**Kick-off: sack palletizer**

Feed mills and building-material plants buy our bagging lines, then stack the 25 kg paper sacks by hand. They lose people to bad backs and can't staff two shifts. We will build them a layer palletizer with its infeed conveyor, 20 a year.

**The work**
- 800 sacks an hour. A sack is 600 x 400 mm and about 110 thick when flat, but arrives lumpy, up to 200. It comes long side in line with travel, 1100 mm above the floor.
- Euro pallets, 1200 x 800 x 144 mm. The usual load is ten layers of four sacks. Allow 1.5 m height with the pallet.
- Some customers will stack denser goods, so whatever carries the pallet must take 2000 kg, pallet included.
- The filling valve is at one end of the sack and must lie toward the middle of the load, or it leaks.
- A card sheet goes on the pallet and another halfway up.
- A forklift brings empty pallets, at most every 20 minutes.
- Full pallets leave on the plant's roller conveyor, 440 mm above the floor.

**The site**
- Floor 6.5 x 10 m, clear height 4.6 m.
- 400 V three-phase, 15 kW; air at 6 bar.
- Dusty hall, 5 to 40 °C. The plant supplies the fence.
- Access to ISO 14122. Nobody works under a raised load that only a drive holds.
- The customer's forklift unloads the truck: no single lift over 2 t.

**Making it**
Build cost is to stay under €120,000. We are a steel fabrication shop. Our press brake folds up to 3 m, and we have no machine that can take a large frame after welding.

**Design reasoning**

**A sack every 4.5 seconds**

800 sacks an hour is one every 4.5 s, a layer of four every 18 s and a ten-layer pallet every 3 minutes. Four sacks, two by two with their long sides along the pallet, fill 800 x 1200 exactly. A layer weighs 100 kg. At 1.5 m I get twelve layers: 144 + 12 x 108 = 1440 mm, 1222 kg. The 2000 kg rating therefore sizes the lift.

The first choice is what moves up and down. If layers form near the floor, the forming head must climb to the stack and back for every layer. That averages about 1.2 m of travel, or 6 s at 0.19 m/s. If sacks climb once and the pallet sinks under a fixed deck, each layer costs 108 mm, or 0.6 s. I take the high deck, at 2330 mm, and pay with a long incline.

The incline rises from about 1085 mm, just under the bagging line, to the deck. At 30° it would be 1.6 m shorter on the floor, but sacks would need a friction of 0.58 to stay put. At 18.5° they need 0.33, which a rough-top belt should give on dusty paper. The drums stand 3950 mm apart.

**Flat, and the right way round**

Lumpy sacks make a leaning stack. A press roller would touch each one only for a moment. A second belt above the incline, 1760 mm between drums, presses for about 3 s. It stands on a parallelogram of links, and a screw jack sets the gap from 250 to 80 mm, so a 200 mm lump gets in.

For the valves, one sack of each end-to-end pair must turn by 180°. A fixed peg that the sack bumps into is cheap but gives only 90°. I hang a turning head over a short belt, with two paddles that swing down beside the sack. It turns from 0 to 180° and never goes all the way round, so plain hoses feed the paddle cylinders. Closing takes about 0.3 s, turning 0.9, opening 0.3 and moving the sack on 1.3: 2.8 s of the 4.5, before starts and stops. A 50 mm idle roller fills the trough between this belt and the deck.

**Making a layer and letting go of it**

Two sacks run up to a stop on the deck. A pusher moves them aside, the next two arrive behind, and a full stroke takes all four over the lift. Its blade lifts by 65° for the return and clears the waiting sacks by about 50 mm.

The layer slides onto stainless plates, 3 mm thick on hollow ribs. A single plate would have to withdraw 1400 mm and stick out over the pallet dispenser. Two halves withdraw 700 each. Before they part, the blade squeezes the layer 40 mm against a back stop, and two polypropylene-faced presses can close 50 mm each from the ends. With the lift at the end of its stroke, the first layer then falls 52 mm onto the pallet.

Card sheets come from a gantry with four suction cups. Its mast cylinder stands a full stroke above its carriage, so hall height limits it. With 900 mm of stroke the top is at 4.12 m; 500 more would hit the ceiling.

**A pallet that must not fall**

A lift mast on one side would leave the other sides open. But 19.6 kN at 0.84 m is 16.5 kNm, and guide rollers 0.6 m apart would see 27 kN. I use four posts of 160 x 200 x 6 section and a chain at each corner. Two 70 mm shafts of 42CrMo4, joined by a duplex chain, keep the corners level.

With a carriage of about 450 kg, the hoist lifts 2450 x 9.81 = 24.0 kN. A 5.5 kW gear motor gives 27 kN at 0.19 m/s. The load sits 0.15 m forward of the lift's middle, and the chains pull 0.80 m in front of that middle and 0.94 m behind it. So each front chain carries 7.3 kN; a 60 kN chain leaves a factor of 8.2. The motor's brake holds 110 x 56 / 0.069 = 89 kN at the chains.

That brake sits ahead of the gearbox and a single drive chain. So four sprung pins on the carriage shoot into slotted channels when their air is dumped. Slots are 168 mm apart and the two pin pairs are offset by half of that, so once out, one pair lands within 84 mm. For work underneath, the hoist creeps until a pair is in, and the gates stay locked until its switches confirm it. The plant must be asked for a fence with such locks; the model has no leads to them yet.

**Empty pallets**

Two arms with short tines lift all pallets but the lowest, which rolls into the lift. The stack stands 230 mm to one side of the layer's line, so a guide and two cylinders bring the pallet across. Eight pallets last 24 minutes. They weigh 176 kg, or 1.7 kN. The fork drive gives 4.27 kN, which leaves 2.5 kN for the carriage and arms. Their weight has to be worked out; above some 260 kg they need a stronger drive.

**What the other drives need and have**

- Incline: 100 kg of sacks needs about 60 Nm with bed friction, and the flattener's weight on a sack adds about 60; it has 170. What the jack adds by pressing harder has to be worked out.
- Flattener: some 200 kg at 0.27 m is 0.5 kNm; the jack gives 1.5.
- Turner: sack friction is about 25 Nm; it has 120, and the rest starts and stops the head.
- Pusher: 100 kg at a friction of 0.5 is 490 N; it has 1400.
- Each plate: half a layer at 0.5 is about 250 N; a 63 mm cylinder gives 1500.
- Pallet rollers in the lift: 2000 kg at 5 % rolling resistance is 37 Nm; they have 110.

**Frames that come out crooked**

At 20 a year under a cost ceiling, I want no dies or castings of our own, and no servo axes. Frames are sawn hollow section and laser-cut plate, MIG welded and painted. Thin tube walls get their threads from M8 up in welded-in bosses of bright bar. End-to-end motions and the card mast use standard air cylinders, and the rest use gear motors and screw jacks on inverters.

We can't machine a frame after welding, so the joints absorb the scatter. Twenty track rollers on the plates, pusher, sheet carriage and forks have threaded studs that set each by 4 mm either way. On the lift, the front rollers locate the carriage, while the rear track is 13 mm wider inside and lets the rear rollers float. Shims, slots and wide holes take up what is left between the modules. The incline's side plates are 3970 mm long, too long for the brake, so they stay flat, with a tube welded on as a flange along 1400 mm of the lower half.

Gear motors, bearing units, drums, rollers, chains, belts, cylinders, the platform gate and the enclosure are bought. The flange bearing units are sealed against dust and the cabinet is IP54. Each of the 14 motors has its own inverter and an unbroken shielded lead. Three trunks carry 24 V, fieldbus and an earth core to junction boxes. An energy chain follows the lift carriage.

Assembly starts with the lift frame, levelled and anchored, then its carriage, hoist and plate frame. The dispenser goes in front of it, and the deck with portal and platform beside it. The pusher lies across lift and deck, with the gantry on top. Incline and cabinet follow. The conveyor belts tighten with jack screws, and the threaded track rollers adjust from behind with a key.

**Against the memo**

- 800 sacks an hour: to be tested. I estimate 11 to 12 s a layer, 27 s a pallet change and 11 s for each of the two card sheets: up to 169 of the 180 s.
- Lumpy sacks, valves inward, card sheets: the travels suffice; results to be tested with real sacks.
- Load height 1.5 m: met. The lowest crossbar on the way out leaves 1692 mm above the rollers.
- 2000 kg: drive and chains have the margin; fatigue of the hoist shafts at their keyways is to be worked out, and the whole lift is to be proof-loaded.
- Pallet refill every 20 minutes: met at the usual load, 24 minutes.
- Infeed at 1100 mm and outfeed at 440 mm: met.
- Floor and height: the height is met, at 4.12 m; the floor is to be checked. The machine takes about 5.8 x 8.6 m, and the rear landing and the magazine platform must fit into the 6.5 x 10 m with it.
- Supply: air at 6 bar is met for force, with 1500 N against 250 at each plate, but the air consumption is still to be worked out; 15 kW is to be tested. The motors add up to 14.6 kW at their shafts, before losses, but never all run at full load together.
- Single lifts under 2 t: met by estimate. The heaviest, the lift frame with its hoist, is about 1.4 t without carriage and plate frame, which go in on site.
- Held load: once a pair of pins is in, the load can still drop by 65 mm if the drive lets go, which puts 1.6 kJ into two pins. So the hoist must set the carriage down on them before the gates open; their strength has to be worked out, and they are to be proof-loaded. Catching a fall is to be tested too, but needs a sum first: the pins take 0.17 s to come out, and the 0.14 m fallen by then plus 84 mm release 5.3 kJ at full load. They may need dampers. The raised empty pallets are missed: only the fork drive, and arms that slide freely once their air is dumped, keep them from crushing anyone who frees a jammed one. Before release, the fork carriage and both arms need locking pins as well, with switches that the gates wait for. Where the holes must lie, so that each pin finds one wherever a jam stops forks and arms, has to be worked out. The flattener is held up by its jack alone, so it too needs a locking pin before anyone reaches under it.
- ISO 14122: missed at the rear ladder to the pusher's drive, which is 3.4 m high and has no cage or landing, and at the card magazine. A railed landing at the platform's height, with a short ladder and a gate, must replace the rear ladder before release; it adds steel and cost. How it hangs on the deck's rear beam and stands on the floor has to be worked out. The platform, with a 1100 mm rail, toe plates and a self-closing gate, is to be assessed.
- Dust and 5 to 40 °C: to be tested. Three photocells look upward between rollers and will need wiping.
- €120,000: not costed. Sawn and laser-cut steel, air cylinders and inverter drives serve it.

One more weakness: the card magazine is 2.6 m up, away from the platform, so refilling it needs a forklift or steps. Someone could fall with an armful of card, so a second railed platform must stand beside it before release. Its place on the floor has to be worked out, and so has the card's way in: the two guides at the outer end stand 1010 mm apart, and a sheet is 1200 wide. The model doesn't have these changes yet: it still shows the tall rear ladder, and it lacks the railed landing with its short ladder and gate, the magazine platform, and the locking pins and switches for the fork carriage, both arms and the flattener.

design.py (build123d, millimetres) builds the pieces and their assembly, and ends with product, the parts list, where each made piece names the folder of its shop programs. Part 1 of 7:

FILE: design.py
"""High-infeed layer palletizer for 25 kg sacks. x runs across the pallet line, y along it, z up; the origin is under the middle of the lift."""
import math
from collections import defaultdict
from contextlib import contextmanager
from functools import cache
from itertools import product as every
from typing import NamedTuple

from build123d import *


X, Y, Z = Vector(1, 0, 0), Vector(0, 1, 0), Vector(0, 0, 1)


class Span:
    """The room that a member takes in its module, as three ranges. The member itself is built round the middle of it."""

    def __init__(self, x, y, z):
        self.x, self.y, self.z = self.ranges = tuple(tuple(sorted(r)) for r in (x, y, z))
        self.mid = Vector(*(sum(r) / 2 for r in self.ranges))
        self.size = tuple(b - a for a, b in self.ranges)
        self.at = Pos(self.mid)

    def moved_to(self, x=None, y=None, z=None):
        """Places for copies whose middles lie at all combinations of these coordinates."""
        return [Pos(p) for p in grid(*(own if given is None else given for given, own in zip((x, y, z), self.mid)))]

    def across(self, x=None, y=None):
        """Its own place, and the places opposite it about this x, this y or both."""
        return self.moved_to(*(None if about is None else (own, 2 * about - own) for about, own in ((x, self.mid.X), (y, self.mid.Y))))


class Bolts(NamedTuple):
    """A set of hexagon bolts: thread, length, the side that they come from, the points under their heads, and how thick what they clamp is; a washer may go under each head."""
    d: int
    length: int
    way: Vector
    points: list
    grip: float = 0
    washer: str = ""


def pm(half, about=0):
    return about - half, about + half


def run(start, length):
    return start, start + length


def grid(x, y, z):
    return [Vector(*p) for p in every(*(v if isinstance(v, (tuple, list)) else [v] for v in (x, y, z)))]


def facing(at, way, x_dir=None):
    """A place whose z points along way."""
    return Plane(at, x_dir=x_dir or (Y if abs(way.X) > 0.9 else X), z_dir=way).location


def half_turn(x=0, y=0):
    return Pos(x, y) * Rot(0, 0, 180) * Pos(-x, -y)


def point(place, at=(0, 0, 0)):
    return (place * Pos(at)).position


def heading(place, way):
    return point(place, way) - place.position


def polar(radius, degrees):
    return radius * math.cos(math.radians(degrees)), radius * math.sin(math.radians(degrees))


def apex(a, b, from_a, from_b):
    """The point at these distances from a and b, above the line through them, in the xz plane."""
    way, base = (b - a).normalized(), (b - a).length
    along = (from_a ** 2 - from_b ** 2 + base ** 2) / (2 * base)
    return a + way * along + way.cross(Y) * math.sqrt(from_a ** 2 - along ** 2)


# ================================================================ sizes
CREAM, BLUE, DARK, GREEN = "#d9d0b0 paint", "#256f92 paint", "#35373a paint", "#1d7a55 plastic"
ZINC, BRIGHT, ALLOY, CABINET_GREY = "zinc steel", "stainless steel", "#aaa9a4 paint", "#c6c6c2 paint"
S235, S355, C45, STAINLESS, GALVANISED = "mild steel S235", "structural steel S355", "steel C45", "stainless steel 304", "galvanised steel DX51D"
EDGE_BREAK = 0.3  # laser-cut edges are broken by so much with a hand grinder, before folding and coating; they are drawn square

# ---------------------------------------------------------------- standard parts
# Every screw and nut goes in with medium-strength thread locker
CLEARANCE = {4: 4.5, 5: 5.5, 6: 6.6, 8: 9, 10: 11, 12: 13.5, 14: 15.5, 16: 17.5, 20: 22}
PITCH = {4: 0.7, 5: 0.8, 6: 1, 8: 1.25, 10: 1.5, 12: 1.75, 14: 2, 16: 2, 18: 1, 20: 2.5, 24: 1.5}  # M18 x 1 is the sensors' thread, M24 x 1.5 the rollers'
HEXAGON = {4: (7, 2.8, 3.2), 5: (8, 3.5, 4.7), 6: (10, 4, 5.2), 8: (13, 5.3, 6.8), 10: (16, 6.4, 8.4), 12: (18, 7.5, 10.8), 14: (21, 8.8, 12.8), 16: (24, 10, 14.8), 20: (30, 12.5, 18)}  # across flats, head, nut
CAP_HEADS = {5: (8.5, 4), 10: (16, 8)}  # ISO 4762: head, key
WASHERS = {"Washer M10": (10.5, 20, 2), "Washer M12": (13, 24, 2.5), "Washer M16": (17, 30, 3), "Large washer M12": (13, 37, 3)}  # ISO 7089 and 7093: bore, outside, thickness
BOSSES = {8: (17, 10), 10: (21, 12), 12: (25, 14), 14: (28, 16)}  # bosses of bright bar, h9, welded flush into drilled holes, give a thin wall its thread: diameter and length
SHAFT, LIFT_SHAFT, INTERFERENCE = 30, 70, 0.02  # k6 seats for UC206 and UC214 inserts and H7 hubs, and how much larger they are finished
KEYS = {SHAFT: (8, 7, 4, 40), LIFT_SHAFT: (20, 12, 7.5, 56)}  # DIN 6885 A: width, height, depth in the shaft, length
UCFL_BOLTS, UCFL_FLANGE, UCFL_HIGH, UCFL_HOLE, UCFL_THREAD = 58.5, 13, 40, 16, 14  # UCFL206: half the bolt distance, flange, overall height, hole and its bolt
UCF_BOLTS, UCF_FLANGE, UCF_HIGH, UCF_HOLE, UCF_SQUARE = 76, 22, 75, 19, 193  # UCF214
WORM_WIDTH, WORM_OFFSET, WORM_BOLTS, WORM_HOLE = 112, 63, 30, 48  # helical-worm box: over its faces, centre distance, half the bolt square, hole in its bracket
WORM_GLAND = Vector(125, WORM_OFFSET, -155)
WHEEL_PLANE = 31  # from a gear motor's face to the middle of the wheel on its shaft
MOUNT, MOUNT_RISE, MOUNT_BOLTS = 8, 80, (45, -130)  # motor plate: thickness, output above the beam, its bolts
IDLER_PLANE = WHEEL_PLANE - MOUNT
MOTOR_PLATE, IDLER_PLATE = Span(pm(85), (MOUNT_BOLTS[1] - 25, 75), pm(MOUNT / 2)), Span(pm(50), (-140, 40), pm(MOUNT / 2))
TRACK, TRACK_WALL, TRACK_GAP = (75, 35), 6, 40  # U track; from its back to the plate that carries the roller
TRACK_ROLLER, ROLLER_STUD, TRACK_STOP, STOP_BOLTS = 62.5, 30, (50, 25, 50), 15  # the roller and its weld-in stud; the block at a track's end, and half the distance of its two M6 bolts
ROLLER_THREAD, ROLLER_SET, THREADED_STUD = 24, 4, 34  # a threaded stud sets its roller by so much either way, until 0.2 is left to the track's web as welded; its length
LOCK_NUT = (36, 12)  # ISO 8675 M24 x 1.5: across flats, height
TRACK_BUFFER, OVERRUN = (20, 15), 25  # the rubber buffer on that block; from a carriage's last working place to the buffer, with a limit switch half way
CYLINDERS = {32: (47, 32.5, 6, 12, 10, 94, 30), 40: (54, 38, 6, 16, 12, 105, 35), 50: (65, 46.5, 8, 20, 16, 106, 40), 63: (75, 56.5, 8, 20, 16, 121, 45)}  # ISO 15552: square, bolt square, bolt, rod, rod thread, length at no stroke, spigot
ROD_OUT, REAR_EYE = 60, 32  # the rods are ordered longer, with coarse threads: a drawn-in rod's shoulder from the front face; the pivot behind the rear face
PIVOT, PIVOT_THREAD, EYE, PIVOT_PLAY, BUSH = 16, 12, 15, 0.5, 22  # ISO 7379 shoulder screw, the eye that it carries, sintered bush outside
GUIDE_ROD, BUSHING, BUSHING_LENGTH = 25, 40, 112  # LMH25L flanged ball bushing
BUSHING_FLANGE, BUSHING_BOLTS, BUSHING_SEAT = (62, 46, 8), (20, 16), 2.9  # its flange; half the distances of its four M5 holes, and the metal under their counterbores
PULLEY, TOOTHED_BELT = 44, (25, 4)  # AT10, 28 teeth: outside radius; the belt's width and thickness
CHAINS = {"10B-1": (15, 41, 5.1, 9, 20, 10, 4), "16B-1": (17, 75, 8, 16, 36, 17, 5), "20B-2": (16, 87, 9.6, 54, 80, 19, 6)}  # ISO 606: teeth, tip radius, roller radius, tooth width, width over the pins, plates under and over the tips
HOIST_PITCH_RADIUS = 69
CHAIN_RATIO, BELT_RATIO = round(360 / (17 * 25.4), 4), round(360 / (28 * 10), 4)  # degrees a mm, from teeth and pitch
ANCHOR_PLANE, ANCHOR_INSET, ANCHOR_BOLTS, CHAIN_PITCH = 28, 29, 22, 25.4  # a chain's middle over the plate that it carries; the anchor's bolts inside the loop and along it
ANCHOR = Span((0, 20), (-42, 38), pm(38))  # about the strand's middle, y out of the loop
ANCHOR_SCREW, ANCHOR_SET = Vector(ANCHOR.mid.X, 26, ANCHOR.z[0]), 13  # a screw draws the anchor along its slot by half a pitch either way, and so levels the carriage
COMB = Span(run(ANCHOR.x[1], 15), (ANCHOR.y[0], 6), ANCHOR.z)
CLAMP, CLAMP_BOLTS = (160, 50, 15), (55, 18)  # clamping plate for 25 AT10 belt
SENSOR_THREAD, SENSOR_BARREL, SENSOR_LENGTH, SENSOR_GAP = 18, 40, 62, 5  # its threaded length; from its face to its plug's end; from a proximity switch to what it senses
SWITCH_TAB = Span((-100, 20), pm(26), (-5, 0))  # about its hole, on the face that the switch stands out of
LEG, LEG_WALL, LEG_FOOT, LEG_PIN = 80, 4, 100, 150  # conveyor legs: square, wall, clear of the floor, height of the foot's bolt
FOOT_PLATE, FOOT_CHANNEL, FOOT_SET = Span(pm(70), pm(70), (0, 8)), Span(run(LEG_WALL - LEG / 2, 65), pm(35), (8, 300)), 40  # a slot lets the foot out or in by so much
FOOT_CLAMP = Span(run(FOOT_CHANNEL.x[0] + 5, 15), pm(22), pm(30, LEG_PIN))
FOOT_BOLT = Bolts(12, 25, -X, grid(-LEG / 2, 0, LEG_PIN))
TRAY, TRAY_LENGTH, TRAY_BOLTS, SHORT_DUCT = (100, 50, 1.5), 1400, 500, 550
BOX_BOLTS, BUTTON_BOLTS, EARTH_SCREW = 115, 50, 155  # half the distance between the ears of a junction box or valve island and of a button box; the earth screw beside a junction box

# ---------------------------------------------------------------- what the machine works on
PALLET, SACK = (800, 1200, 144), (400, 600, 108)
LAYER_Y = -150  # the middle of the layer, and of everything that forms it
DECK_X, DECK_TOP = 1710, 2330
PALLET_TOP = 440  # the top of the pallet rollers

# ---------------------------------------------------------------- roller conveyors, each about its middle, at the height of its roller axes
ROLLER, ROLLER_HALF, ROLLER_AXLE = 76, 645, 20
CHAIN_PLANES, MOTOR_DROP = (-625, -597), 230
RAIL_BELOW, RAIL_ABOVE, RAIL_FLANGE, RAIL_WALL, RAIL_END = 112, 48, 55, 4, 60
DISPENSER_ROLLERS, LIFT_ROLLERS, DECK_ROLLERS = (9, 230), (10, 230), (18, 135)  # count and pitch, which suits loops of 44 and 32 links
DRIVE_BRACKET = Span((-ROLLER_HALF - 30, CHAIN_PLANES[1] + WHEEL_PLANE), pm(RAIL_END + 8), (-MOTOR_DROP - 70, -RAIL_BELOW))
RAIL_TIE = Span(pm(ROLLER_HALF), pm(30), (-105, -65))
GUARD_X, GUARD_SLOT = (-ROLLER_HALF - RAIL_FLANGE, -582), 2  # a guard's middle screw locates it; at its end screws, slots give so much either way

# ---------------------------------------------------------------- belt conveyors, each about its head drum; the sacks travel toward +y
DRUM, DRUM_WALL, DRUM_CROWN, BELT_THICKNESS, SIDE_WALL = 200, 5, 0.5, 4, 5
DRUM_DISC, DRUM_HUB = 12, (70, 50)
NARROW, WIDE = 325, 525  # over the side plates, from the middle
DRUM_INSET, BELT_INSET, MOTOR_STANDOFF = 20, 25, 58
DRIVE_END, IDLE_END, DRIVE_KEY = 166, 52, 116  # from a side plate to the ends of a through shaft, and to the middle of the motor's key
TORQUE_ARM, TORQUE_WALL, TORQUE_SPACER, TORQUE_BUSH = 156, 6, 24, (25, 16)
TAKE_UP, TAKE_UP_BOLTS, TAKE_UP_TRAVEL = Span(pm(6), (-95, 165), pm(92)), (80, 55), 60  # 1.5 % of the incline's length
TAKE_UP_LUG, TAKE_UP_SCREW = Span((0, 26), run(TAKE_UP.y[1] + 10, 12), pm(20)), 10  # the jack screw stands so far off the side plate
SIDE_HEAD, SIDE_TAIL = 60, 40  # a side plate runs past the head axis, and stops short of the tail axis
BED_WALL, BED_FLANGE, BED_END = 3, 45, 140


def mount_bolts(output, way):
    """The bolts of the plate that carries a gear motor; output: on the plate's face away from the beam, which looks this way."""
    return Bolts(12, 25, way, [output + Z * MOUNT_BOLTS[1] + Z.cross(way) * along for along in pm(MOUNT_BOLTS[0])], MOUNT)


def side_span(half, length, z):
    return Span(run(-half, SIDE_WALL), (SIDE_TAIL - length, SIDE_HEAD), z)


def head_keys(half):
    """Middle and length of a head shaft's keys: under the gear motor, and under the drum's nearer hub."""
    return [(x, KEYS[SHAFT][3]) for x in (-half - DRIVE_KEY, DRUM_INSET + DRUM_HUB[1] / 2 - half)]


def bed_span(half, y, side=1):
    return Span(pm(half - SIDE_WALL), y, run(side * (DRUM / 2 - 0.5), -side * BED_FLANGE))


def bearing_bolts(face):
    """The two bolts of a UCFL unit on this face."""
    return Bolts(UCFL_THREAD, 25, heading(face, Z), [point(face, at) for at in grid(pm(UCFL_BOLTS), 0, UCFL_FLANGE)], UCFL_FLANGE)


def take_up_bolts(half, length, side):
    return Bolts(12, 30, X * side, grid(side * (half + TAKE_UP.size[0]), TAKE_UP_BOLTS[0] - length, pm(TAKE_UP_BOLTS[1])), TAKE_UP.size[0], "Washer M12")


def torque_bolt(half):
    reach = MOTOR_STANDOFF + (TORQUE_BUSH[1] - TORQUE_WALL) / 2
    return Bolts(12, 80, -X, grid(-half - reach, -TORQUE_ARM, 0), reach)


# ---------------------------------------------------------------- lift frame
LIFT_X, LIFT_Y, LIFT_TOP, LIFT_STROKE = 1000, 1200, 2890, 1680
POST = Span(run(LIFT_X, -160), run(LIFT_Y, -200), (12, LIFT_TOP + 10))
POST_CAP = Span(POST.x, POST.y, run(POST.z[1], 4))
POST_FOOT = Span((800, 1040), (820, 1240), (0, POST.z[0]))
LEVELLING = Bolts(16, 40, Z, grid((*pm(100, -POST_FOOT.mid.X), *pm(100, POST_FOOT.mid.X)), pm(POST_FOOT.mid.Y), 40))  # jack screws; the feet are grouted once the frame is level
SIDE_SILL = Span((888, 988), pm(POST.y[0]), run(POST.z[0], 100))
CROSS_SILL = Span(pm(POST.x[0]), (1108, 1188), run(POST.z[0], 80))
CATCH = Span((852, 988), (940, POST.y[0]), (200, 2100))
CATCH_SLOT, CATCH_FIRST, CATCH_PITCH, CATCH_SLOTS = (50, 90), 293, 168, 11
LIFT_TRACK_Y, LIFT_TRACK_Z = 1130, (110, 2125)
MAST_PROFILE, LIFT_TRACK, LIFT_WEB = (86.5, 36, 63), (90, 36), 7  # the rollers' own profile locates the carriage at the front; the rear track is 13 wider inside, so the rear rollers float along y
LIFT_GAP = TRACK_GAP - TRACK_WALL + LIFT_WEB
LEFT_BEAM = Span(run(-LIFT_X, 100), pm(POST.y[0]), (2150, 2450))
SENSOR_TAB = Span(run(LEFT_BEAM.x[0] + 60, 5), pm(25, -400), run(LEFT_BEAM.z[0], -60))
RIGHT_BEAM = Span(run(LIFT_X, -100), pm(POST.y[0]), (2120, 2320))
REAR_BEAM = Span(pm(POST.x[0]), run(LIFT_Y, -100), run(LIFT_TOP, -250))
FRONT_BEAM = Span((-POST.x[0], 670), run(-LIFT_Y, 100), REAR_BEAM.z)
FRONT_END = Span(run(FRONT_BEAM.x[1], 12), FRONT_BEAM.y, (2560, LIFT_TOP))
SHELF_CHEEK = Span(run(POST.x[0], -12), (-1520, -1050), (2500, 2700))  # laps the post, and takes the motor's overturning moment into it
FRONT_FILLER = Span((FRONT_END.x[1], SHELF_CHEEK.x[0]), FRONT_BEAM.y, run(FRONT_END.z[0], 100))
SHELF = Span((180, SHELF_CHEEK.x[0]), (SHELF_CHEEK.y[0], -LIFT_Y), (2585, 2685))
HOIST_PAD = Span(SHELF.x, SHELF.y, (SHELF.z[1], SHELF_CHEEK.z[1]))  # closes the shelf to a box
HEAD_BEAM = Span((-988, -976), pm(POST.y[0]), (2630, LIFT_TOP - 12))
HEAD_FLANGE = Span((-988, -868), pm(POST.y[0]), run(LIFT_TOP, -12))
HEAD_PLATE = Span((976, 988), (-POST.y[0], -760), (2630, LIFT_TOP))
REAR_HEAD_PLATE = Span(HEAD_PLATE.x, (715, POST.y[0]), HEAD_PLATE.z)
DRIVE_CENTRES, COUPLING_CENTRES = ((links - CHAINS["20B-2"][0]) / 2 * 31.75 for links in (46, 126))
HOIST_Y, HOIST_Z, DRIVE_X, RETURN_Z = COUPLING_CENTRES / 2, 2765, 735, 135  # shafts, drive and coupling chains, return wheels
HOIST_X = POST.x[0] - LIFT_GAP + ANCHOR_PLANE
HOIST_ENDS, HOIST_HUB = pm(HEAD_PLATE.x[0] - 4), 110  # each shaft is one bar from bearing to bearing
DUPLEX_HUB, LONG_KEY = (-87, 33), 110  # a duplex sprocket's hub about its teeth, and the key under it
HOIST_KEYS = [(DRIVE_X + sum(DUPLEX_HUB) / 2, LONG_KEY), (HOIST_X - 5, KEYS[LIFT_SHAFT][3])]
HOIST_TAKE_UP = 25  # the rear bearings and the motor each slide by so much, to tension the coupling chain and the drive chain
SHAFT_LUG = Span(run(HEAD_PLATE.x[0], -32), run(725, 15), pm(25, HOIST_Z))  # its jack screw pushes a rear bearing
MONITOR = Vector(-HOIST_X, HOIST_Y + HOIST_TAKE_UP / 2, HOIST_Z - CHAINS["16B-1"][1] - SENSOR_GAP)  # counts the rear sprocket's teeth
MONITOR_BRACKET = Span((HEAD_BEAM.x[1], MONITOR.X + 20), pm(25, MONITOR.Y), run(HEAD_BEAM.z[0], 30))
MONITOR_BOLTS = Bolts(6, 16, X, grid(HEAD_BEAM.x[1] + 4, pm(14, MONITOR.Y), HEAD_BEAM.z[0] + 9))
HOIST_RISE = HOIST_PAD.z[1] + 130 - HOIST_Z
HOIST_MOTOR = Vector(670, -HOIST_Y - math.sqrt(DRIVE_CENTRES ** 2 - HOIST_RISE ** 2), HOIST_Z + HOIST_RISE)
HOIST_FEET = Bolts(16, 60, Z, grid((440, 630), pm(114, HOIST_MOTOR.Y), HOIST_PAD.z[1] + 22))
MOTOR_SEAT = DRIVE_X - HOIST_MOTOR.X - DUPLEX_HUB[1], DRIVE_X - HOIST_MOTOR.X - DUPLEX_HUB[0]  # its sprocket has the teeth next to the gearbox
DRAW_BAR = Span((396, 456), pm(133, HOIST_MOTOR.Y), run(HOIST_PAD.z[0], -25))  # the motor's bolts go into two of these inside the shelf
DRAW_BOLTS = Bolts(12, 60, -Y, grid((412, 658), SHELF.y[0], DRAW_BAR.mid.Z))
RETURN_PLATE = Span(run(HOIST_X + IDLER_PLANE, 12), run(POST_FOOT.y[0], 140), (POST.z[0], 190))
FRAME_SPACER = Span((795, POST.x[0]), (1025, 1175), (LIFT_TRACK_Z[1], 2210))  # its underside is the carriage's top stop
FRAME_BOLTS = [Bolts(12, 120, -X * s, grid(s * 735, (*pm(50, -POST.mid.Y), *pm(50, POST.mid.Y)), 2180), POST.x[0] - 735) for s in (1, -1)]
BRIDGE_X = 480  # the beam that carries the pusher and the sheet gantry across the lift
BRIDGE_PLATE, BRIDGE_PLAY = 10, 5  # its end plates, and the room at each end that a shim takes up
BRIDGE_BOLTS = [Bolts(12, 30, -Y * s, grid(pm(62, BRIDGE_X), s * (REAR_BEAM.y[0] - BRIDGE_PLATE - BRIDGE_PLAY), LIFT_TOP - 40), BRIDGE_PLATE + BRIDGE_PLAY) for s in (1, -1)]
GANTRY_HALF = 690
GANTRY_BOLTS = Bolts(12, 40, Z, grid((-925, BRIDGE_X), (*pm(62, LAYER_Y - GANTRY_HALF), *pm(62, LAYER_Y + GANTRY_HALF)), LIFT_TOP + 25), 25, "Large washer M12")
TRANSFER = Span((735, 1060), (-790, 540), run(RIGHT_BEAM.z[1], 3))
TRANSFER_BOLTS = Bolts(5, 8, Z, grid(pm(20, RIGHT_BEAM.mid.X), (-775, 520), TRANSFER.z[1]))
DUCT_BOLTS = Bolts(5, 8, -X, grid(-LIFT_X - TRAY[2], -LIFT_Y + 50, pm(TRAY_BOLTS, 720)))
LIFT_BOX = facing((-LIFT_X, 500, LEFT_BEAM.mid.Z), -X, Z)
LIFT_VALVES = facing((-LIFT_X, 100, LEFT_BEAM.mid.Z), -X, Z)
BEACON = facing((-330, FRONT_BEAM.mid.Y, LIFT_TOP), Z, Y)

# ---------------------------------------------------------------- lift carriage, at its lowest
CORNER = Span(run(POST.x[0] - LIFT_GAP, -15), (740, 1170), (125, 457))
CORNER_ROLLERS, ANCHOR_Z = (165, 405), 402
ANCHOR_LUG = Span((0, 24), pm(14, ANCHOR_SCREW.Y), run(ANCHOR.z[0] - ANCHOR_SET - 1, -15))  # about the anchor
CARRIAGE_SIDE = Span(run(CORNER.x[0], -80), pm(1170), (130, PALLET_TOP - ROLLER / 2 - RAIL_BELOW))
CARRIAGE_CROSS = Span(pm(CARRIAGE_SIDE.x[0]), (500, 600), CARRIAGE_SIDE.z)
BUFFER_STUDS = Bolts(10, 12, Z, grid(pm(CARRIAGE_SIDE.mid.X), pm(CROSS_SILL.mid.Y), CROSS_SILL.z[1]))
# The motor's brake holds the load. Four pins spring out when their air is dumped; the two diagonal pairs stand half a pitch apart, so one pair lands within 84. They are a last resort in running:
# for work under the carriage the hoist first creeps until a pair has entered, and the plant's gates stay locked until both its reed switches say so
CATCH_Z = 305
PIN_Z = CATCH_Z + CATCH_PITCH / 4  # of the upper pair; the others are the same bracket upside down
CATCH_BASE = Span(run(CORNER.x[1], 12), pm(47, HOIST_Y), pm(45, CATCH_Z))  # between the hoist chain's strands
CATCH_GUIDE, CATCH_SLEEVE, CATCH_STROKE, CATCH_FACE = 50, (846, 934), 50, 774  # the pin's sleeve and its ends; the cylinder's stroke and front face
CATCH_PIN = CATCH_SLEEVE[1] - 2 - CATCH_FACE - ROD_OUT
CATCH_WEB = Span((CATCH_BASE.x[1], CATCH.mid.X - CATCH_GUIDE / 2 + 10), pm(10, HOIST_Y), (CATCH_BASE.z[0], PIN_Z + CATCH_GUIDE / 2))
CATCH_BRACKET = Span((868, 950), (CATCH_FACE, CATCH_WEB.y[0]), pm(25, PIN_Z))
CATCH_BOLTS = Bolts(12, 25, X, grid(CATCH_BASE.x[1], pm(30, HOIST_Y), pm(30, CATCH_Z)))
# Two cylinders between the rollers push the pallet from the dispenser's line to under the layer
CENTRING_BAR, CENTRING_STROKE = Span(run(PALLET[0] / 2 + 1, 8), pm(520), (PALLET_TOP - 60, PALLET_TOP + 50)), 200
CENTRING = Vector(CENTRING_BAR.x[0] - ROD_OUT, 460, PALLET_TOP - 40)  # the rear cylinder's front face
CENTRING_BRACKET = Span(run(CENTRING.X, 10), (CENTRING.Y - 35, CARRIAGE_CROSS.y[1] - 20), (CARRIAGE_CROSS.z[1], CENTRING.Z + 33))
PALLET_EYE = Vector(-155, LAYER_Y + PALLET[1] / 2, CARRIAGE_CROSS.z[1])  # looks up between two rollers, and stops them at the pallet's end
EYE_TAB = Span(pm(25, PALLET_EYE.X), (PALLET_EYE.Y - 25, CARRIAGE_CROSS.mid.Y), run(PALLET_EYE.Z, 5))
LOAD_AT, LOAD_LAYERS = (0, LAYER_Y), 7

# ---------------------------------------------------------------- drop plates and side presses; the rear ones are the front ones turned about the layer's middle
PLATE_STROKE, PRESS_STROKE, PLATE_TRACK_Z, PRESS_Z = 700, 200, 2265, 2470
PRESS_SQUEEZE = 50  # each press goes so far inside the pallet's length
FRAME_SIDE = Span((735, FRAME_SPACER.x[0]), pm(1496, LAYER_Y), (2140, RIGHT_BEAM.z[1]))
SLEEVE = 21  # keeps a bolt from crushing the frame's side
FRAME_PLUG = Span(FRAME_SIDE.x, run(FRAME_SIDE.y[0], -10), FRAME_SIDE.z)
FRAME_END = Span(pm(FRAME_SIDE.x[1]), run(FRAME_PLUG.y[0] - 4, 56), (FRAME_SIDE.z[0] - 8, FRAME_SIDE.z[1] + 8))
END_BOLTS = Bolts(10, 16, -Y, grid(pm(FRAME_SIDE.mid.X), FRAME_END.y[0], pm(50, FRAME_SIDE.mid.Z)))
PLATE_SHEET = Span(pm(728), (LAYER_Y - PLATE_STROKE, LAYER_Y - 1), (2313, 2316))
PLATE_BAR = Span(run(FRAME_SIDE.x[0] - TRACK_GAP, -12), (PLATE_SHEET.y[0] + 10, LAYER_Y - 10), (2235, PLATE_SHEET.z[0]))
PLATE_RIB = Span(pm(PLATE_BAR.x[0]), run(PLATE_BAR.y[0], 50), run(PLATE_SHEET.z[0], -30))
PLATE_RIB_PITCH, PLATE_ROLLERS = 210, (LAYER_Y - 620, LAYER_Y - 80)
PLATE_CYLINDER = Vector(-680, LAYER_Y, 2183)  # the middle of its front face
PLATE_BRACKET = Span((10 - FRAME_SIDE.x[1], -640), run(LAYER_Y, -15), (FRAME_SIDE.z[0] - 30, 2222))  # reaches round under the frame's side
COUPLER = (42, 65)  # the self-aligning coupler between rod and lug: diameter, and length without its stud
PLATE_LUG = Span((-698, -655), run(LAYER_Y - ROD_OUT - COUPLER[1], -15), (2160, 2280))  # laps the bar's inner face
LUG_GUSSET = Span(run(-PLATE_BAR.x[0], 12), run(PLATE_LUG.y[0], -100), (PLATE_CYLINDER.Z + 20, PLATE_LUG.z[1]))
PRESS_BEAM = Span(pm(FRAME_SIDE.x[1]), (-1160, -1080), run(FRAME_SIDE.z[1], 40))
PRESS_JACK = Vector(150, -1100, PRESS_Z)
JACK_PLATE = Span(pm(80, PRESS_JACK.X), run(PRESS_JACK.Y, 10), (PRESS_BEAM.z[1], PRESS_Z + 70))
PRESS_RODS, PRESS_ROD = 480, 490
BUSHING_PLATE = Span(pm(50, PRESS_RODS), JACK_PLATE.y, (PRESS_BEAM.z[1], PRESS_Z + 40))
PRESS_FACE = Span(pm(660), run(LAYER_Y - PALLET[1] / 2, -15), (2345, 2555))
PRESS = Span(pm(570), run(PRESS_FACE.y[0], -45), PRESS_FACE.z)
PRESS_BOLTS = Bolts(10, 25, Y, grid((*pm(PRESS_RODS), PRESS_JACK.X), PRESS.y[1], PRESS_Z))
FACE_BOLTS = Bolts(5, 16, -Y, grid(pm(330), PRESS.y[1] - 5, pm(55, PRESS.mid.Z)))
BACK_STOP = Span(run(-PALLET[0] / 2, -40), pm(530, LAYER_Y), (2325, 2525))
STOP_PAD = Span(pm(28, -FRAME_SIDE.mid.X), pm(60, LAYER_Y - 400), run(FRAME_SIDE.z[1], 12))
STOP_FOOT, STOP_SET = Span(pm(60, STOP_PAD.mid.X), STOP_PAD.y, run(STOP_PAD.z[1], 8)), 40  # its slots set the back stop by so much either way
STOP_STRUT = Span((STOP_FOOT.x[0], BACK_STOP.x[0]), pm(20, STOP_PAD.mid.Y), run(STOP_FOOT.z[1], 60))
STRUT_BOLTS = Bolts(10, 20, Z, grid(STOP_PAD.mid.X, (*pm(42, STOP_PAD.mid.Y), *pm(42, 2 * LAYER_Y - STOP_PAD.mid.Y)), STOP_FOOT.z[1]), washer="Washer M10")

# ---------------------------------------------------------------- pallet dispenser
PALLET_CONVEYOR, CONVEYOR_LEGS = Vector(0, -2160, PALLET_TOP - ROLLER / 2), (-3020, -1450)
CONVEYOR_LEG = Span(pm(50, ROLLER_HALF + RAIL_FLANGE / 2), pm(12.5), (130, PALLET_CONVEYOR.Z - RAIL_BELOW))
EMPTY_PALLETS, STACK = 4, Vector(230, -2300, PALLET_TOP)
PALLET_EYES = (-1815, -1355)  # look up between the rollers: a pallet lies under the stack; it has cleared the arms and waits at the lift
EYE_BAR = Span(pm(25, STACK.X), (PALLET_EYES[0] - 25, PALLET_EYES[1] + 25), run(PALLET_CONVEYOR.Z + RAIL_TIE.z[1], 5))
COLUMN = Span((735, 995), (-3380, -3240), (0, 1400))
COLUMN_MIDDLE = -2495  # between the two columns
COLUMN_HOLES = (145, 260)
COLUMN_CAP = Span(COLUMN.x, COLUMN.y, run(COLUMN.z[1], 4))
BETWEEN_COLUMNS = pm(COLUMN_MIDDLE - COLUMN.y[1], COLUMN_MIDDLE)
COLUMN_BEAM = Span(run(COLUMN.x[0], 200), BETWEEN_COLUMNS, run(COLUMN.z[1], -100))
COLUMN_SILL = Span(run(COLUMN_BEAM.x[1], -100), BETWEEN_COLUMNS, (0, 100))
BASE_BEAM = Span((-406, COLUMN.x[0]), run(COLUMN.y[0], 100), COLUMN_SILL.z)
BASE_CAP = Span(run(BASE_BEAM.x[0], -4), BASE_BEAM.y, BASE_BEAM.z)
BASE_CROSS = Span(run(BASE_BEAM.x[0], 100), pm(COLUMN_MIDDLE - BASE_BEAM.y[1], COLUMN_MIDDLE), BASE_BEAM.z)
ANCHOR_TAB = Span(run(COLUMN.x[1], 70), pm(50, COLUMN.mid.Y), (0, 12))
BASE_STRAP = Span((CONVEYOR_LEG.mid.X - 25, COLUMN_SILL.x[1] - 10), pm(25, CONVEYOR_LEGS[0]), run(COLUMN_SILL.z[1], 6))  # keeps the conveyor in line with the arms
STRAP_BOLTS = Bolts(10, 20, Z, grid(pm(22, COLUMN_SILL.mid.X), BASE_STRAP.mid.Y, BASE_STRAP.z[1]), BASE_STRAP.size[2])
PALLET_GUIDE = Span((CENTRING_BAR.x[0] + CENTRING_STROKE - 6, ROLLER_HALF + RAIL_FLANGE), (-1680, -1180), run(PALLET_CONVEYOR.Z + RAIL_ABOVE, 10))  # leads the pallet past the centring bar's end
GUIDE_BOLTS = Bolts(8, 25, Z, grid(ROLLER_HALF + 32, (-1600, -1360), PALLET_GUIDE.z[1]))
BASE_TAB = Span(run(BASE_CROSS.x[1], 110), run(BASE_BEAM.y[1], 110), (76, 88))
FORK_TRACK_X, FORK_ROLLERS, FORK_LIFT, FORK_OVERRUN = 880, (560, 835), 350, 10
FORK_RUN = (FORK_ROLLERS[0] - FORK_OVERRUN, FORK_ROLLERS[1] + FORK_LIFT + FORK_OVERRUN)
FORK_SIDE = Span((648, 930), run(COLUMN.y[1] + TRACK_GAP, 12), (532, 985))
FORK_SPAN = pm(COLUMN_MIDDLE - FORK_SIDE.y[1], COLUMN_MIDDLE)
FORK_SHAFT, FORK_SHAFT_X, FORK_SHAFTS = 40, 700, (572, 860)
SHAFT_PLAY = WASHERS["Washer M16"][2]  # at each end of a shaft; washers picked to suit take it up
SHAFT_BOLTS = [Bolts(16, 40, Y * side, grid(FORK_SHAFT_X, COLUMN_MIDDLE + side * (COLUMN_MIDDLE - FORK_SIDE.y[0]), FORK_SHAFTS)) for side in (-1, 1)]
FORK_MOTOR, FORK_IDLER_Z = Vector(COLUMN_BEAM.x[1], -2620, COLUMN.z[1] + MOUNT_RISE), 172
FORK_MOTOR_BOLTS = mount_bolts(FORK_MOTOR + X * MOUNT, X)
FORK_ANCHOR = Vector(FORK_MOTOR.X + WHEEL_PLANE - ANCHOR_PLANE, FORK_MOTOR.Y + HOIST_PITCH_RADIUS, 830)
FORK_TUBE = Span(run(FORK_ANCHOR.X - 12, -60), FORK_SPAN, (670, 770))
FORK_SWITCHES = grid(FORK_TUBE.x[1] + SENSOR_GAP, COLUMN.y[1] - SWITCH_TAB.x[0], (FORK_TUBE.z[0] - FORK_OVERRUN / 2, FORK_TUBE.z[1] + FORK_LIFT + FORK_OVERRUN / 2))
SHAFT_STAY = Span((FORK_SHAFT_X - 40, FORK_TUBE.x[1]), pm(6, STACK.Y), (FORK_SHAFTS[0] - 22, FORK_SHAFTS[1] + 22))  # props both shafts between the arms
FORK_HANGER = Span(run(FORK_ANCHOR.X, -12), (FORK_ANCHOR.Y - 55, FORK_ANCHOR.Y + 35), (FORK_TUBE.z[0], FORK_ANCHOR.Z + 40))
# the near arm; the far one mirrors it about the stack's middle
ARM_STROKE, ARM_STAGGER, TINE_LENGTH = 150, 80, 100  # the far cylinder lies so much higher than the near one; open, the tines clear the pallet by 55 a side
ARM_WEB = Span((-600, 648), run(STACK.Y - PALLET[1] / 2 - ARM_STROKE - 5, -10), (520, 730))
ARM_FLANGE = Span((-400, ARM_WEB.x[1]), run(ARM_WEB.y[0], -40), run(ARM_WEB.z[0], 8))
ARM_RIB, ARM_RIBS = Span(pm(4), ARM_FLANGE.y, (ARM_FLANGE.z[1], ARM_WEB.z[1] - 8)), (-220, 90, 560)
TINE = Span(pm(50, STACK.X - 186), run(ARM_WEB.y[1], TINE_LENGTH), run(ARM_WEB.z[0], 12))  # with the forks down it enters the pallet on the rollers, 8 under its deck
ARM_BACK = Span(run(ARM_WEB.x[1], 12), (ARM_FLANGE.y[0], STACK.Y - ARM_STROKE - 10), (ARM_WEB.z[0], FORK_SIDE.z[1]))
ARM_HORN = (50, 70)  # the plate rises at its outer end, to the handwheel's screw: its width at the top, and its height
STACK_GUIDE, GUIDE_CORNER = Span((370, ARM_BACK.x[0]), run(ARM_WEB.y[1] - 5, 175), (ARM_WEB.z[1], 1500)), 60
BLOCKS, BLOCK_LENGTH, BLOCK_BOLTS = (STACK.Y - 208, STACK.Y - 448), 90, (40, 30)  # SC40UU, two on each shaft, so that a couple of forces takes the arm's pitch
ARM_BOLTS = Bolts(10, 30, -X, [at for y, z in every(BLOCKS, FORK_SHAFTS) for at in grid(ARM_BACK.x[0], pm(BLOCK_BOLTS[1], y), pm(BLOCK_BOLTS[0], z))])
ARM_CYLINDER = Vector(720, STACK.Y - 235, FORK_TUBE.mid.Z - ARM_STAGGER / 2)
ARM_BRACKET = Span((ARM_CYLINDER.X - 40, FORK_TUBE.x[0]), run(ARM_CYLINDER.Y, -10), pm(38, ARM_CYLINDER.Z))
ARM_LUG = Span((ARM_BACK.x[1], ARM_CYLINDER.X + 25), run(ARM_CYLINDER.Y - ROD_OUT - ARM_STROKE, -12), pm(30, ARM_CYLINDER.Z))
ARM_STOP = Span(run(ARM_BACK.x[1], 35), run(ARM_BACK.y[0], 12), run(ARM_BACK.z[1], -60))
HANDWHEEL_SCREW = 160  # as drawn its tip just meets the open arm; screwed in, it takes up to 50 off the opening
HANDWHEEL = Vector(672, ARM_STOP.y[0] - HANDWHEEL_SCREW, ARM_STOP.mid.Z)
COLUMN_BOX = facing((COLUMN.x[1], COLUMN.mid.Y + 10, 930), X, Y)
COLUMN_VALVES = facing((COLUMN.x[1], COLUMN.mid.Y, 660), X, Y)
AIR_INLET = facing((COLUMN.x[1], COLUMN.mid.Y, 110), X, -Y)
COLUMN_STOP = facing((COLUMN.x[1], COLUMN.mid.Y, 1270), X, Y)

# ---------------------------------------------------------------- deck frame, platform and turner portal
TUBE, TUBE_WALL, DECK_BEAM_TOP = 80, 4, 1780
DECK_ROWS, OUTER_LEGS = (-3150, -1100, 560), 3060  # the three cross beams, and the legs at their far ends
DECK_SIDES = pm(650, DECK_X)
INNER_LEGS = (1115, 1115, 1560)  # the leg nearest the lift under each cross beam
DECK_CROSS = Span((DECK_SIDES[0] - TUBE / 2, 3220), pm(TUBE / 2, DECK_ROWS[0]), run(DECK_BEAM_TOP, -TUBE))
DECK_BAYS = [Span(pm(TUBE / 2), (a + TUBE / 2, b - TUBE / 2), DECK_CROSS.z) for a, b in zip(DECK_ROWS, DECK_ROWS[1:])]
GUSSET, GUSSET_WALL = 170, 8
# The platform, to ISO 14122, hangs between the first two cross beams and ends short of the pusher
HANDRAIL, HANDRAIL_TOP, KNEE_RAIL, TOE_PLATE = 40, 2640, 2130, (3, 100)
PLATFORM = Span((2420, 3160), (DECK_ROWS[0] + 45, DECK_ROWS[1] - 45), run(HANDRAIL_TOP, -1100))
FLOOR = Span(PLATFORM.x, (PLATFORM.y[0] + HANDRAIL, PLATFORM.y[1] - HANDRAIL), run(PLATFORM.z[0], -4))
STRINGER = Span(run(FLOOR.x[0], 40), PLATFORM.y, run(FLOOR.z[0], -80))
FLOOR_BEARER, FLOOR_BEARERS = Span((STRINGER.x[1], FLOOR.x[1] - STRINGER.size[0]), run(FLOOR.y[0], 40), run(FLOOR.z[0], -40)), 5
RAIL_POST = Span(pm(HANDRAIL / 2), pm(HANDRAIL / 2), (STRINGER.z[0], HANDRAIL_TOP - HANDRAIL))
POST_LINES, POST_ENDS = (STRINGER.x[1] + HANDRAIL / 2, FLOOR.x[1] + HANDRAIL / 2), (FLOOR.y[0] - HANDRAIL / 2, FLOOR.y[1] + HANDRAIL / 2)
LADDER_FOOT = Span((-30, 90), pm(30), (0, 8))
STEP, STEPS = Span(pm(15, POST_LINES[1]), run(FLOOR.y[0], 560), pm(15)), 6  # even steps; the last is level with the floor
STEP_STILE = Span(pm(HANDRAIL / 2, POST_LINES[1]), run(STEP.y[1], HANDRAIL), (LADDER_FOOT.z[1], RAIL_POST.z[1]))
TOP_RAIL = Span(STEP_STILE.x, (STEP.y[1], FLOOR.y[1]), run(HANDRAIL_TOP, -HANDRAIL))
END_RAIL = Span((STRINGER.x[1], TOP_RAIL.x[1]), pm(HANDRAIL / 2, POST_ENDS[0]), TOP_RAIL.z)
END_KNEE = Span((END_RAIL.x[0] + HANDRAIL, TOP_RAIL.x[0]), pm(12.5, POST_ENDS[0]), pm(12.5, KNEE_RAIL))
KNEE = Span(run(TOP_RAIL.x[0], -25), (TOP_RAIL.y[0], POST_ENDS[1] - 12.5), END_KNEE.z)
INNER_TOE = Span(run(FLOOR.x[0], TOE_PLATE[0]), FLOOR.y, run(FLOOR.z[1], TOE_PLATE[1]))
END_TOE = Span((INNER_TOE.x[1], FLOOR.x[1]), run(FLOOR.y[0], TOE_PLATE[0]), INNER_TOE.z)
OUTER_TOE = Span(run(FLOOR.x[1], -TOE_PLATE[0]), (STEP.y[1], FLOOR.y[1] - TOE_PLATE[0]), INNER_TOE.z)
GATE, GATE_SWING = Vector(POST_LINES[1], STEP.y[1] - 30, HANDRAIL_TOP - 255), 99.4  # the middle of its hinge; it opens inward until the leaf meets the hinge's bar
GATE_BOLTS = Bolts(8, 55, Y, grid(GATE.X, STEP_STILE.y[1], pm(180, GATE.Z)))
HANGING_TAB = Span(pm(HANDRAIL / 2), (-45, 35), run(DECK_BEAM_TOP, 12))  # about its bolt
LADDER_TAB = Span(HANGING_TAB.x, (-35, 170), HANGING_TAB.z)  # about its bolt; it leaves room for a foot behind the rungs
STILE = Span(pm(HANDRAIL / 2, 2670), run(DECK_ROWS[2] + LADDER_TAB.y[1], HANDRAIL), (LADDER_FOOT.z[1], 3380))  # the rear ladder is for looking after the pusher's drive
RUNG = Span(run(STILE.x[1], 480), pm(15, STILE.mid.Y), pm(15))
RUNGS = (*range(300, 3001, 300), STILE.z[1] - 15)
PLATFORM_BOLTS = Bolts(12, 30, Z, grid(POST_LINES, DECK_ROWS[:2], HANGING_TAB.z[1]), HANGING_TAB.size[2], "Washer M12")
LADDER_BOLTS = PLATFORM_BOLTS._replace(points=grid(pm(RUNG.mid.X - STILE.mid.X, RUNG.mid.X), DECK_ROWS[2], HANGING_TAB.z[1]))
PORTAL_ROWS, PORTAL_TOP = (-2900, -2380), 2990
PORTAL_FOOT = Span(pm(TUBE / 2, DECK_SIDES[0]), pm(85, PORTAL_ROWS[0]), run(DECK_BEAM_TOP, 10))  # the portal travels as a unit of its own; slots line its belt up with the incline
PORTAL_BOLTS = Bolts(12, 30, Z, grid(DECK_SIDES, (*pm(62, PORTAL_ROWS[0]), *pm(62, PORTAL_ROWS[1])), PORTAL_FOOT.z[1]), PORTAL_FOOT.size[2], "Washer M12")
PORTAL_POST = Span(PORTAL_FOOT.x, pm(TUBE / 2, PORTAL_ROWS[0]), (PORTAL_FOOT.z[1], PORTAL_TOP - 3))
PORTAL_CROSS = Span((PORTAL_POST.x[1], 2 * DECK_X - PORTAL_POST.x[1]), PORTAL_POST.y, run(PORTAL_TOP, -TUBE))
PORTAL_SIDE = Span(PORTAL_POST.x, (PORTAL_POST.y[1], PORTAL_ROWS[1] - TUBE / 2), PORTAL_CROSS.z)
PORTAL_PANEL = Span(run(PORTAL_POST.x[0] + 8, 3), PORTAL_SIDE.y, (2190, 2370))
BELT_BEARER_TOP = 2070
TURNER = Vector(DECK_X, sum(PORTAL_ROWS) / 2, PORTAL_TOP)
PORTAL_BOX = facing((2150, PORTAL_ROWS[1], PORTAL_TOP), Z, Y)
PORTAL_VALVES = facing((1300, PORTAL_ROWS[1], PORTAL_TOP), Z, Y)
PLATFORM_STOP = facing((DECK_SIDES[1], PORTAL_ROWS[1] + TUBE / 2, 2750), Y)  # in reach of the platform

TRAY_X = -470  # the cable trays, from the incline's middle
TRAY_STUB = Span(run(DECK_X + TRAY_X - TRAY[0] / 2, 110), pm(30, DECK_ROWS[0]), run(DECK_BEAM_TOP, 60))

# ---------------------------------------------------------------- top belt and roller deck
TOP_BELT, TOP_BELT_LENGTH = Vector(DECK_X, -2140, DECK_TOP - DRUM / 2 - BELT_THICKNESS), 970
TOP_SIDE = side_span(WIDE, TOP_BELT_LENGTH, (BELT_BEARER_TOP - TOP_BELT.Z, 95))
TOP_BED = bed_span(WIDE, (BED_END - TOP_BELT_LENGTH, -BED_END))
ROW_DECK, DECK_EDGE = Vector(DECK_X, -755, DECK_TOP - ROLLER / 2), 28  # the low rail's top over the roller axes
STOOL = Span(pm(TUBE / 2), pm(TUBE / 2), (DECK_BEAM_TOP, ROW_DECK.Z - RAIL_BELOW - 6))
STOOL_CAP = Span(pm(TUBE / 2), pm(TUBE / 2), run(STOOL.z[1], 6))
STOOL_ROWS = (-1750, -700, 380)
SKIRT, SKIRT_HOLES = Span(run(DECK_SIDES[0] - TUBE / 2, -3), (-1900, -1250), run(STOOL_CAP.z[1], -190)), (-1720, 2115)  # and the middle of its ring of holes
TRANSFER_ROLLER = 50  # an idle roller carries a turned sack over the trough between top belt and deck
TRANSFER_AXLE = Vector(0, ROW_DECK.Y - TOP_BELT.Y - 130, (ROLLER - TRANSFER_ROLLER) / 2)  # from the deck's middle, against the sacks' travel
ROLLER_EAR = Span(run(ROLLER_HALF, RAIL_WALL), ((DECK_ROLLERS[0] - 1) * DECK_ROLLERS[1] / 2 + RAIL_END, TRANSFER_AXLE.Y + 20), (-20, DECK_EDGE))
ROW_EYE = 100
ROW_STOP = Span(pm(ROLLER_HALF + RAIL_WALL), run(-(DECK_ROLLERS[0] - 1) * DECK_ROLLERS[1] / 2 - RAIL_END, -5), (-RAIL_BELOW, 200))
HEADER_FOOT = Span((2900, 3040), pm(TUBE / 2), run(DECK_BEAM_TOP, 10))
HEADER_BOLTS = Bolts(12, 25, Z, grid(pm(52, HEADER_FOOT.mid.X), DECK_ROWS[1:], HEADER_FOOT.z[1]), HEADER_FOOT.size[2])

# ---------------------------------------------------------------- turner, about its axis
TURNER_PLATE = Span(pm(210), pm(PORTAL_ROWS[1] - TURNER.Y + 30), run(PORTAL_TOP, 12))
MOTOR_STOOL, STOOL_WALL = Span(pm(175), pm(85), (TURNER_PLATE.z[1], TURNER_PLATE.z[1] + 78)), 8
STOOL_BOLTS = Bolts(10, 20, Z, grid(pm(152), pm(55), TURNER_PLATE.z[1] + STOOL_WALL))
TURNER_BOLTS = Bolts(8, 20, Z, grid(pm(58), pm(58), MOTOR_STOOL.z[1] + 12))
DISC, DISC_Z = 640, (2785, 2800)
SPINDLE_SHOULDER, SPINDLE_JOURNAL, SPINDLE_KEY = PORTAL_TOP - UCFL_HIGH, 190, (162, KEYS[SHAFT][3])
SPINDLE_COLLAR = (50, SPINDLE_SHOULDER - DISC_Z[0] + 10)
PADDLE_PIVOT, PADDLE_SWING = Vector(260, 0, 2680), (-9, 60)
CHEEK = Span(pm(PADDLE_PIVOT.X + 30), (144, 156), (PADDLE_PIVOT.Z - 30, DISC_Z[0]))
PADDLE, PADDLE_TUBE, PADDLE_LOOP = Vector(SACK[0] / 2 + 12, 0, DECK_TOP + 80), 20, (480, 110)  # the loop's middle; its centre line's length and height
PADDLE_ARM = Span((PADDLE.X - 20, CHEEK.x[1]), run(CHEEK.y[1] + PIVOT_PLAY, EYE), (PADDLE.Z + PADDLE_LOOP[1] / 2 + 2, PADDLE_PIVOT.Z + 30))
PADDLE_BAR = Span(pm(15, 243), pm(PADDLE_ARM.y[0]), pm(15, 2585))
PADDLE_PINS, PADDLE_STROKE = (Vector(-138, 45, PADDLE_BAR.mid.Z), Vector(203, 45, PADDLE_BAR.mid.Z)), 125  # the cylinder's rear and front eye
LUG_Y = run(PADDLE_PINS[0].Y + EYE / 2 + PIVOT_PLAY, 12)
PADDLE_LUG = Span((PADDLE_PINS[1].X - 15, PADDLE_BAR.x[0]), LUG_Y, pm(12, PADDLE_BAR.mid.Z))
HANGING_LUG = Span(pm(20, PADDLE_PINS[0].X), LUG_Y, (PADDLE_BAR.mid.Z - 20, DISC_Z[0]))
TURNER_FLAG, TURNER_HOME = 25, Vector(150, 190, DISC_Z[1] + 70)  # a peg on the disc, and its top, which the home switch senses
HOME_SWITCH = Vector(TURNER.X, TURNER.Y, SENSOR_GAP) + TURNER_HOME

# ---------------------------------------------------------------- pusher
BLADE_X, BLADE_TRAVEL, BLADE_SWING = 1600, (PALLET[0] / 2 - 40, 2200), 65  # the blade's face as drawn, at both ends of its work, and how far it lifts
BRIDGE = Span(pm(40, BRIDGE_X), pm(REAR_BEAM.y[0] - BRIDGE_PLATE - BRIDGE_PLAY), run(LIFT_TOP, -80))

BRIDGE_END = Span(pm(80, BRIDGE_X), run(BRIDGE.y[1], BRIDGE_PLATE), BRIDGE.z)
END_SHIM = Span(BRIDGE_END.x, run(BRIDGE_END.y[1], BRIDGE_PLAY), BRIDGE.z)
PUSHER_BEAM = Span((BRIDGE.x[1], HEADER_FOOT.x[1]), run(LAYER_Y + 500, 60), run(LIFT_TOP, -160))
PUSHER_TRACK_Z = 2775
HEADER = Span(pm(40, HEADER_FOOT.mid.X), (DECK_ROWS[1] - 40, DECK_ROWS[2] + 40), run(PUSHER_BEAM.z[0] - 10, -80))
HEADER_POST = Span(pm(30, HEADER.mid.X), pm(30), (HEADER_FOOT.z[1], HEADER.z[0]))
BEAM_TAB = Span(HEADER.x, pm(66, PUSHER_BEAM.mid.Y), run(HEADER.z[1], 10))
TAB_BOLTS = Bolts(12, 30, Z, grid(HEADER.mid.X, (*pm(48, PUSHER_BEAM.mid.Y), *pm(48, 2 * LAYER_Y - PUSHER_BEAM.mid.Y)), BEAM_TAB.z[1]), BEAM_TAB.size[2], "Washer M12")
PUSHER_WHEELS, PUSHER_BELT_Z = (620, 2820), LIFT_TOP + MOUNT_RISE
PUSHER_BELT_Y = PUSHER_BEAM.y[1] - IDLER_PLANE
PUSHER_MOTOR = Vector(PUSHER_WHEELS[1], PUSHER_BEAM.y[1] + MOUNT, PUSHER_BELT_Z)
PUSHER_MOTOR_BOLTS = mount_bolts(PUSHER_MOTOR, Y)
# the carriage, from the blade's face and the layer's middle
PUSHER_SIDE, PUSHER_FRONT = Span((20, 640), run(500 - TRACK_GAP, -12), (2640, 2950)), 200  # and where its upper part begins
PUSHER_ROLLERS, BLADE_HINGE = (280, 580), Vector(50, 0, 2670)
PUSHER_RUN = (BLADE_TRAVEL[0] - OVERRUN + PUSHER_ROLLERS[0], BLADE_TRAVEL[1] + OVERRUN + PUSHER_ROLLERS[1])
PUSHER_SWITCHES = grid((BLADE_TRAVEL[0] + PUSHER_FRONT - OVERRUN / 2, BLADE_TRAVEL[1] + PUSHER_SIDE.x[1] + OVERRUN / 2), LAYER_Y - PUSHER_SIDE.y[1] - SENSOR_GAP, LIFT_TOP + 30)
PUSHER_CROSS = Span(run(PUSHER_FRONT + 10, 80), pm(PUSHER_SIDE.y[0]), (2905, 2945))
PUSHER_REAR = 510
PUSHER_ARM = Span(pm(70, 425), (PUSHER_SIDE.y[1], PUSHER_BELT_Y - LAYER_Y + 32), run(PUSHER_BELT_Z - PULLEY - TOOTHED_BELT[1], -10))
BLADE = Span((0, 40), pm(540), (DECK_TOP + 20, 2550))
BLADE_ARM = Span((15, 85), run(PUSHER_SIDE.y[0] - PIVOT_PLAY, -EYE), (2420, BLADE_HINGE.Z + 30))
BLADE_PIN, BLADE_STROKE, BLADE_CYLINDERS = Vector(95, 0, 2485), 200, pm(250)  # two cylinders hold the blade down against a full layer
BLADE_SHUT = CYLINDERS[63][5] + BLADE_STROKE + REAR_EYE + ROD_OUT  # from eye to eye; their stroke ends with the blade upright, and begins with it lifted
BLADE_PINS = (apex(BLADE_PIN, BLADE_HINGE + (BLADE_PIN - BLADE_HINGE).rotate(Axis.Y, -BLADE_SWING), BLADE_SHUT + BLADE_STROKE, BLADE_SHUT), BLADE_PIN)
BLADE_LUG = Span((BLADE.x[1], BLADE_PINS[1].X + 20), run(EYE / 2 + PIVOT_PLAY, 12), pm(35, BLADE_PINS[1].Z))
TOP_LUG = Span((BLADE_PINS[0].X - 20, PUSHER_REAR + 30), BLADE_LUG.y, (PUSHER_CROSS.z[1], BLADE_PINS[0].Z + 20))

# ---------------------------------------------------------------- sheet gantry
MAGAZINE_X, SHEET_CAR_X, SHEET_DROP_X, MAST_STROKE = -2070, -290, 15, 900  # the mast over the magazine, as drawn, and where a sheet goes down clear of the back stop
GANTRY_BEAM = Span((-2465, 570), pm(40, LAYER_Y - GANTRY_HALF), run(LIFT_TOP + 25, 180))
GANTRY_PAD, PAD_HOLE = Span(pm(35), pm(85, GANTRY_BEAM.mid.Y), (LIFT_TOP, GANTRY_BEAM.z[0])), 22  # the wide holes take up what two weldments differ by
GANTRY_TIE = Span(run(GANTRY_BEAM.x[1], -80), pm(GANTRY_HALF - 40, LAYER_Y), run(GANTRY_BEAM.z[1] - 8, -80))
GANTRY_RIB = Span(pm(4), run(GANTRY_BEAM.y[0], -45), (GANTRY_BEAM.z[0] + 8, GANTRY_BEAM.z[1] - 8))
GANTRY_RIBS = (-720, -660, 350, 410)
SHEET_TRACK_Z = GANTRY_BEAM.z[1] + TRACK[0] / 2
SHEET_TRACK_HALF = GANTRY_HALF + 32
TRAVERSE_WHEELS, TRAVERSE_Z = (-2380, 400), GANTRY_BEAM.z[1] + MOUNT_RISE
TRAVERSE_Y = GANTRY_BEAM.y[1] + WHEEL_PLANE
TRAVERSE_MOTOR = Vector(TRAVERSE_WHEELS[0], GANTRY_BEAM.y[1], TRAVERSE_Z)
TRAVERSE_MOTOR_BOLTS = mount_bolts(TRAVERSE_MOTOR + Y * MOUNT, Y)
STEADY_ARM = 115  # from the gear motor's output down to the bolt of its torque arm
STEADY_BOLT = Bolts(10, 50, -Y, [TRAVERSE_MOTOR - Vector(0, WORM_WIDTH + TORQUE_WALL, STEADY_ARM)], WORM_WIDTH + TORQUE_WALL - GANTRY_BEAM.size[1])
HANGER = Span(pm(40), pm(20, GANTRY_BEAM.mid.Y), (2600, GANTRY_BEAM.z[0]))
HANGERS, STAY_X = (-2260, -1775), -1140
BEARER = Span(pm(40), pm(GANTRY_HALF + 40, LAYER_Y), run(HANGER.z[0], -60))
STAY = Span((HANGERS[1] + 40, STAY_X + 40), HANGER.y, run(HANGER.z[0], -40))
MAGAZINE = Span((MAGAZINE_X - 450, MAGAZINE_X + 430), pm(645, LAYER_Y), run(HANGER.z[0], 3))
SHEET_GUIDE = Span(run(MAGAZINE_X - PALLET[0] / 2 - 5, -30), pm(15, LAYER_Y - 520), (MAGAZINE.z[1], 3060))
SHEET_STACK = Span(pm(PALLET[0] / 2, MAGAZINE_X), pm(PALLET[1] / 2, LAYER_Y), (MAGAZINE.z[1], 2920))
GANTRY_LEG_X, GANTRY_LEGS, GANTRY_LEG_BARS = -2040, (-610, 0), (250, 1200)
GANTRY_LEG_BAR = Span(pm(20, GANTRY_LEG_X), (GANTRY_LEGS[0] + LEG / 2, GANTRY_LEGS[1] - LEG / 2), pm(40))
# the carriage, from the mast
CAR_SIDE = Span((-170, 260), run(SHEET_TRACK_HALF - TRACK_GAP, -12), (GANTRY_BEAM.z[1] + 7, 3275))
CAR_RIB, CAR_RIBS = Span(pm(4), run(CAR_SIDE.y[1], 30), (SHEET_TRACK_Z + TRACK[0] / 2 + 8, CAR_SIDE.z[1])), (-50, 115)
CAR_ROLLERS = (-80, 190)
CAR_RUN = (MAGAZINE_X - OVERRUN + CAR_ROLLERS[0], SHEET_DROP_X + OVERRUN + CAR_ROLLERS[1])
CAR_SWITCHES = grid((MAGAZINE_X + CAR_SIDE.x[0] - OVERRUN / 2, SHEET_DROP_X + CAR_SIDE.x[1] + OVERRUN / 2), LAYER_Y + CAR_SIDE.y[1] + SENSOR_GAP, 3200)
CAR_CROSS = Span((130, 170), pm(CAR_SIDE.y[0]), run(CAR_SIDE.z[1], -40))
CAR_TOP, CAR_CORNER = Span((-190, 290), pm(CAR_RIB.y[1]), run(CAR_SIDE.z[1], 10)), (50, 90)  # one corner is cut off to pass the gear motor
CAR_BOLTS = Bolts(10, 20, Z, grid(pm(CAR_CROSS.mid.X), pm(600), CAR_TOP.z[1]), CAR_TOP.size[2])
CRADLE = Span(pm(CAR_CROSS.x[0]), pm(70), (3100, CAR_SIDE.z[1] - 10))
CAR_ARM = Span(pm(70, sum(CAR_ROLLERS) / 2), (-CAR_SIDE.y[0], TRAVERSE_Y - LAYER_Y + 32), run(TRAVERSE_Z - PULLEY - TOOTHED_BELT[1], -10))  # midway between the rollers' nuts
MAST_FACE, MAST_RODS, MAST_ROD = CRADLE.z[0] + 6, 82, 1070
CUP_FRAME = Span(pm(310), pm(480), run(MAST_FACE - ROD_OUT, -15))
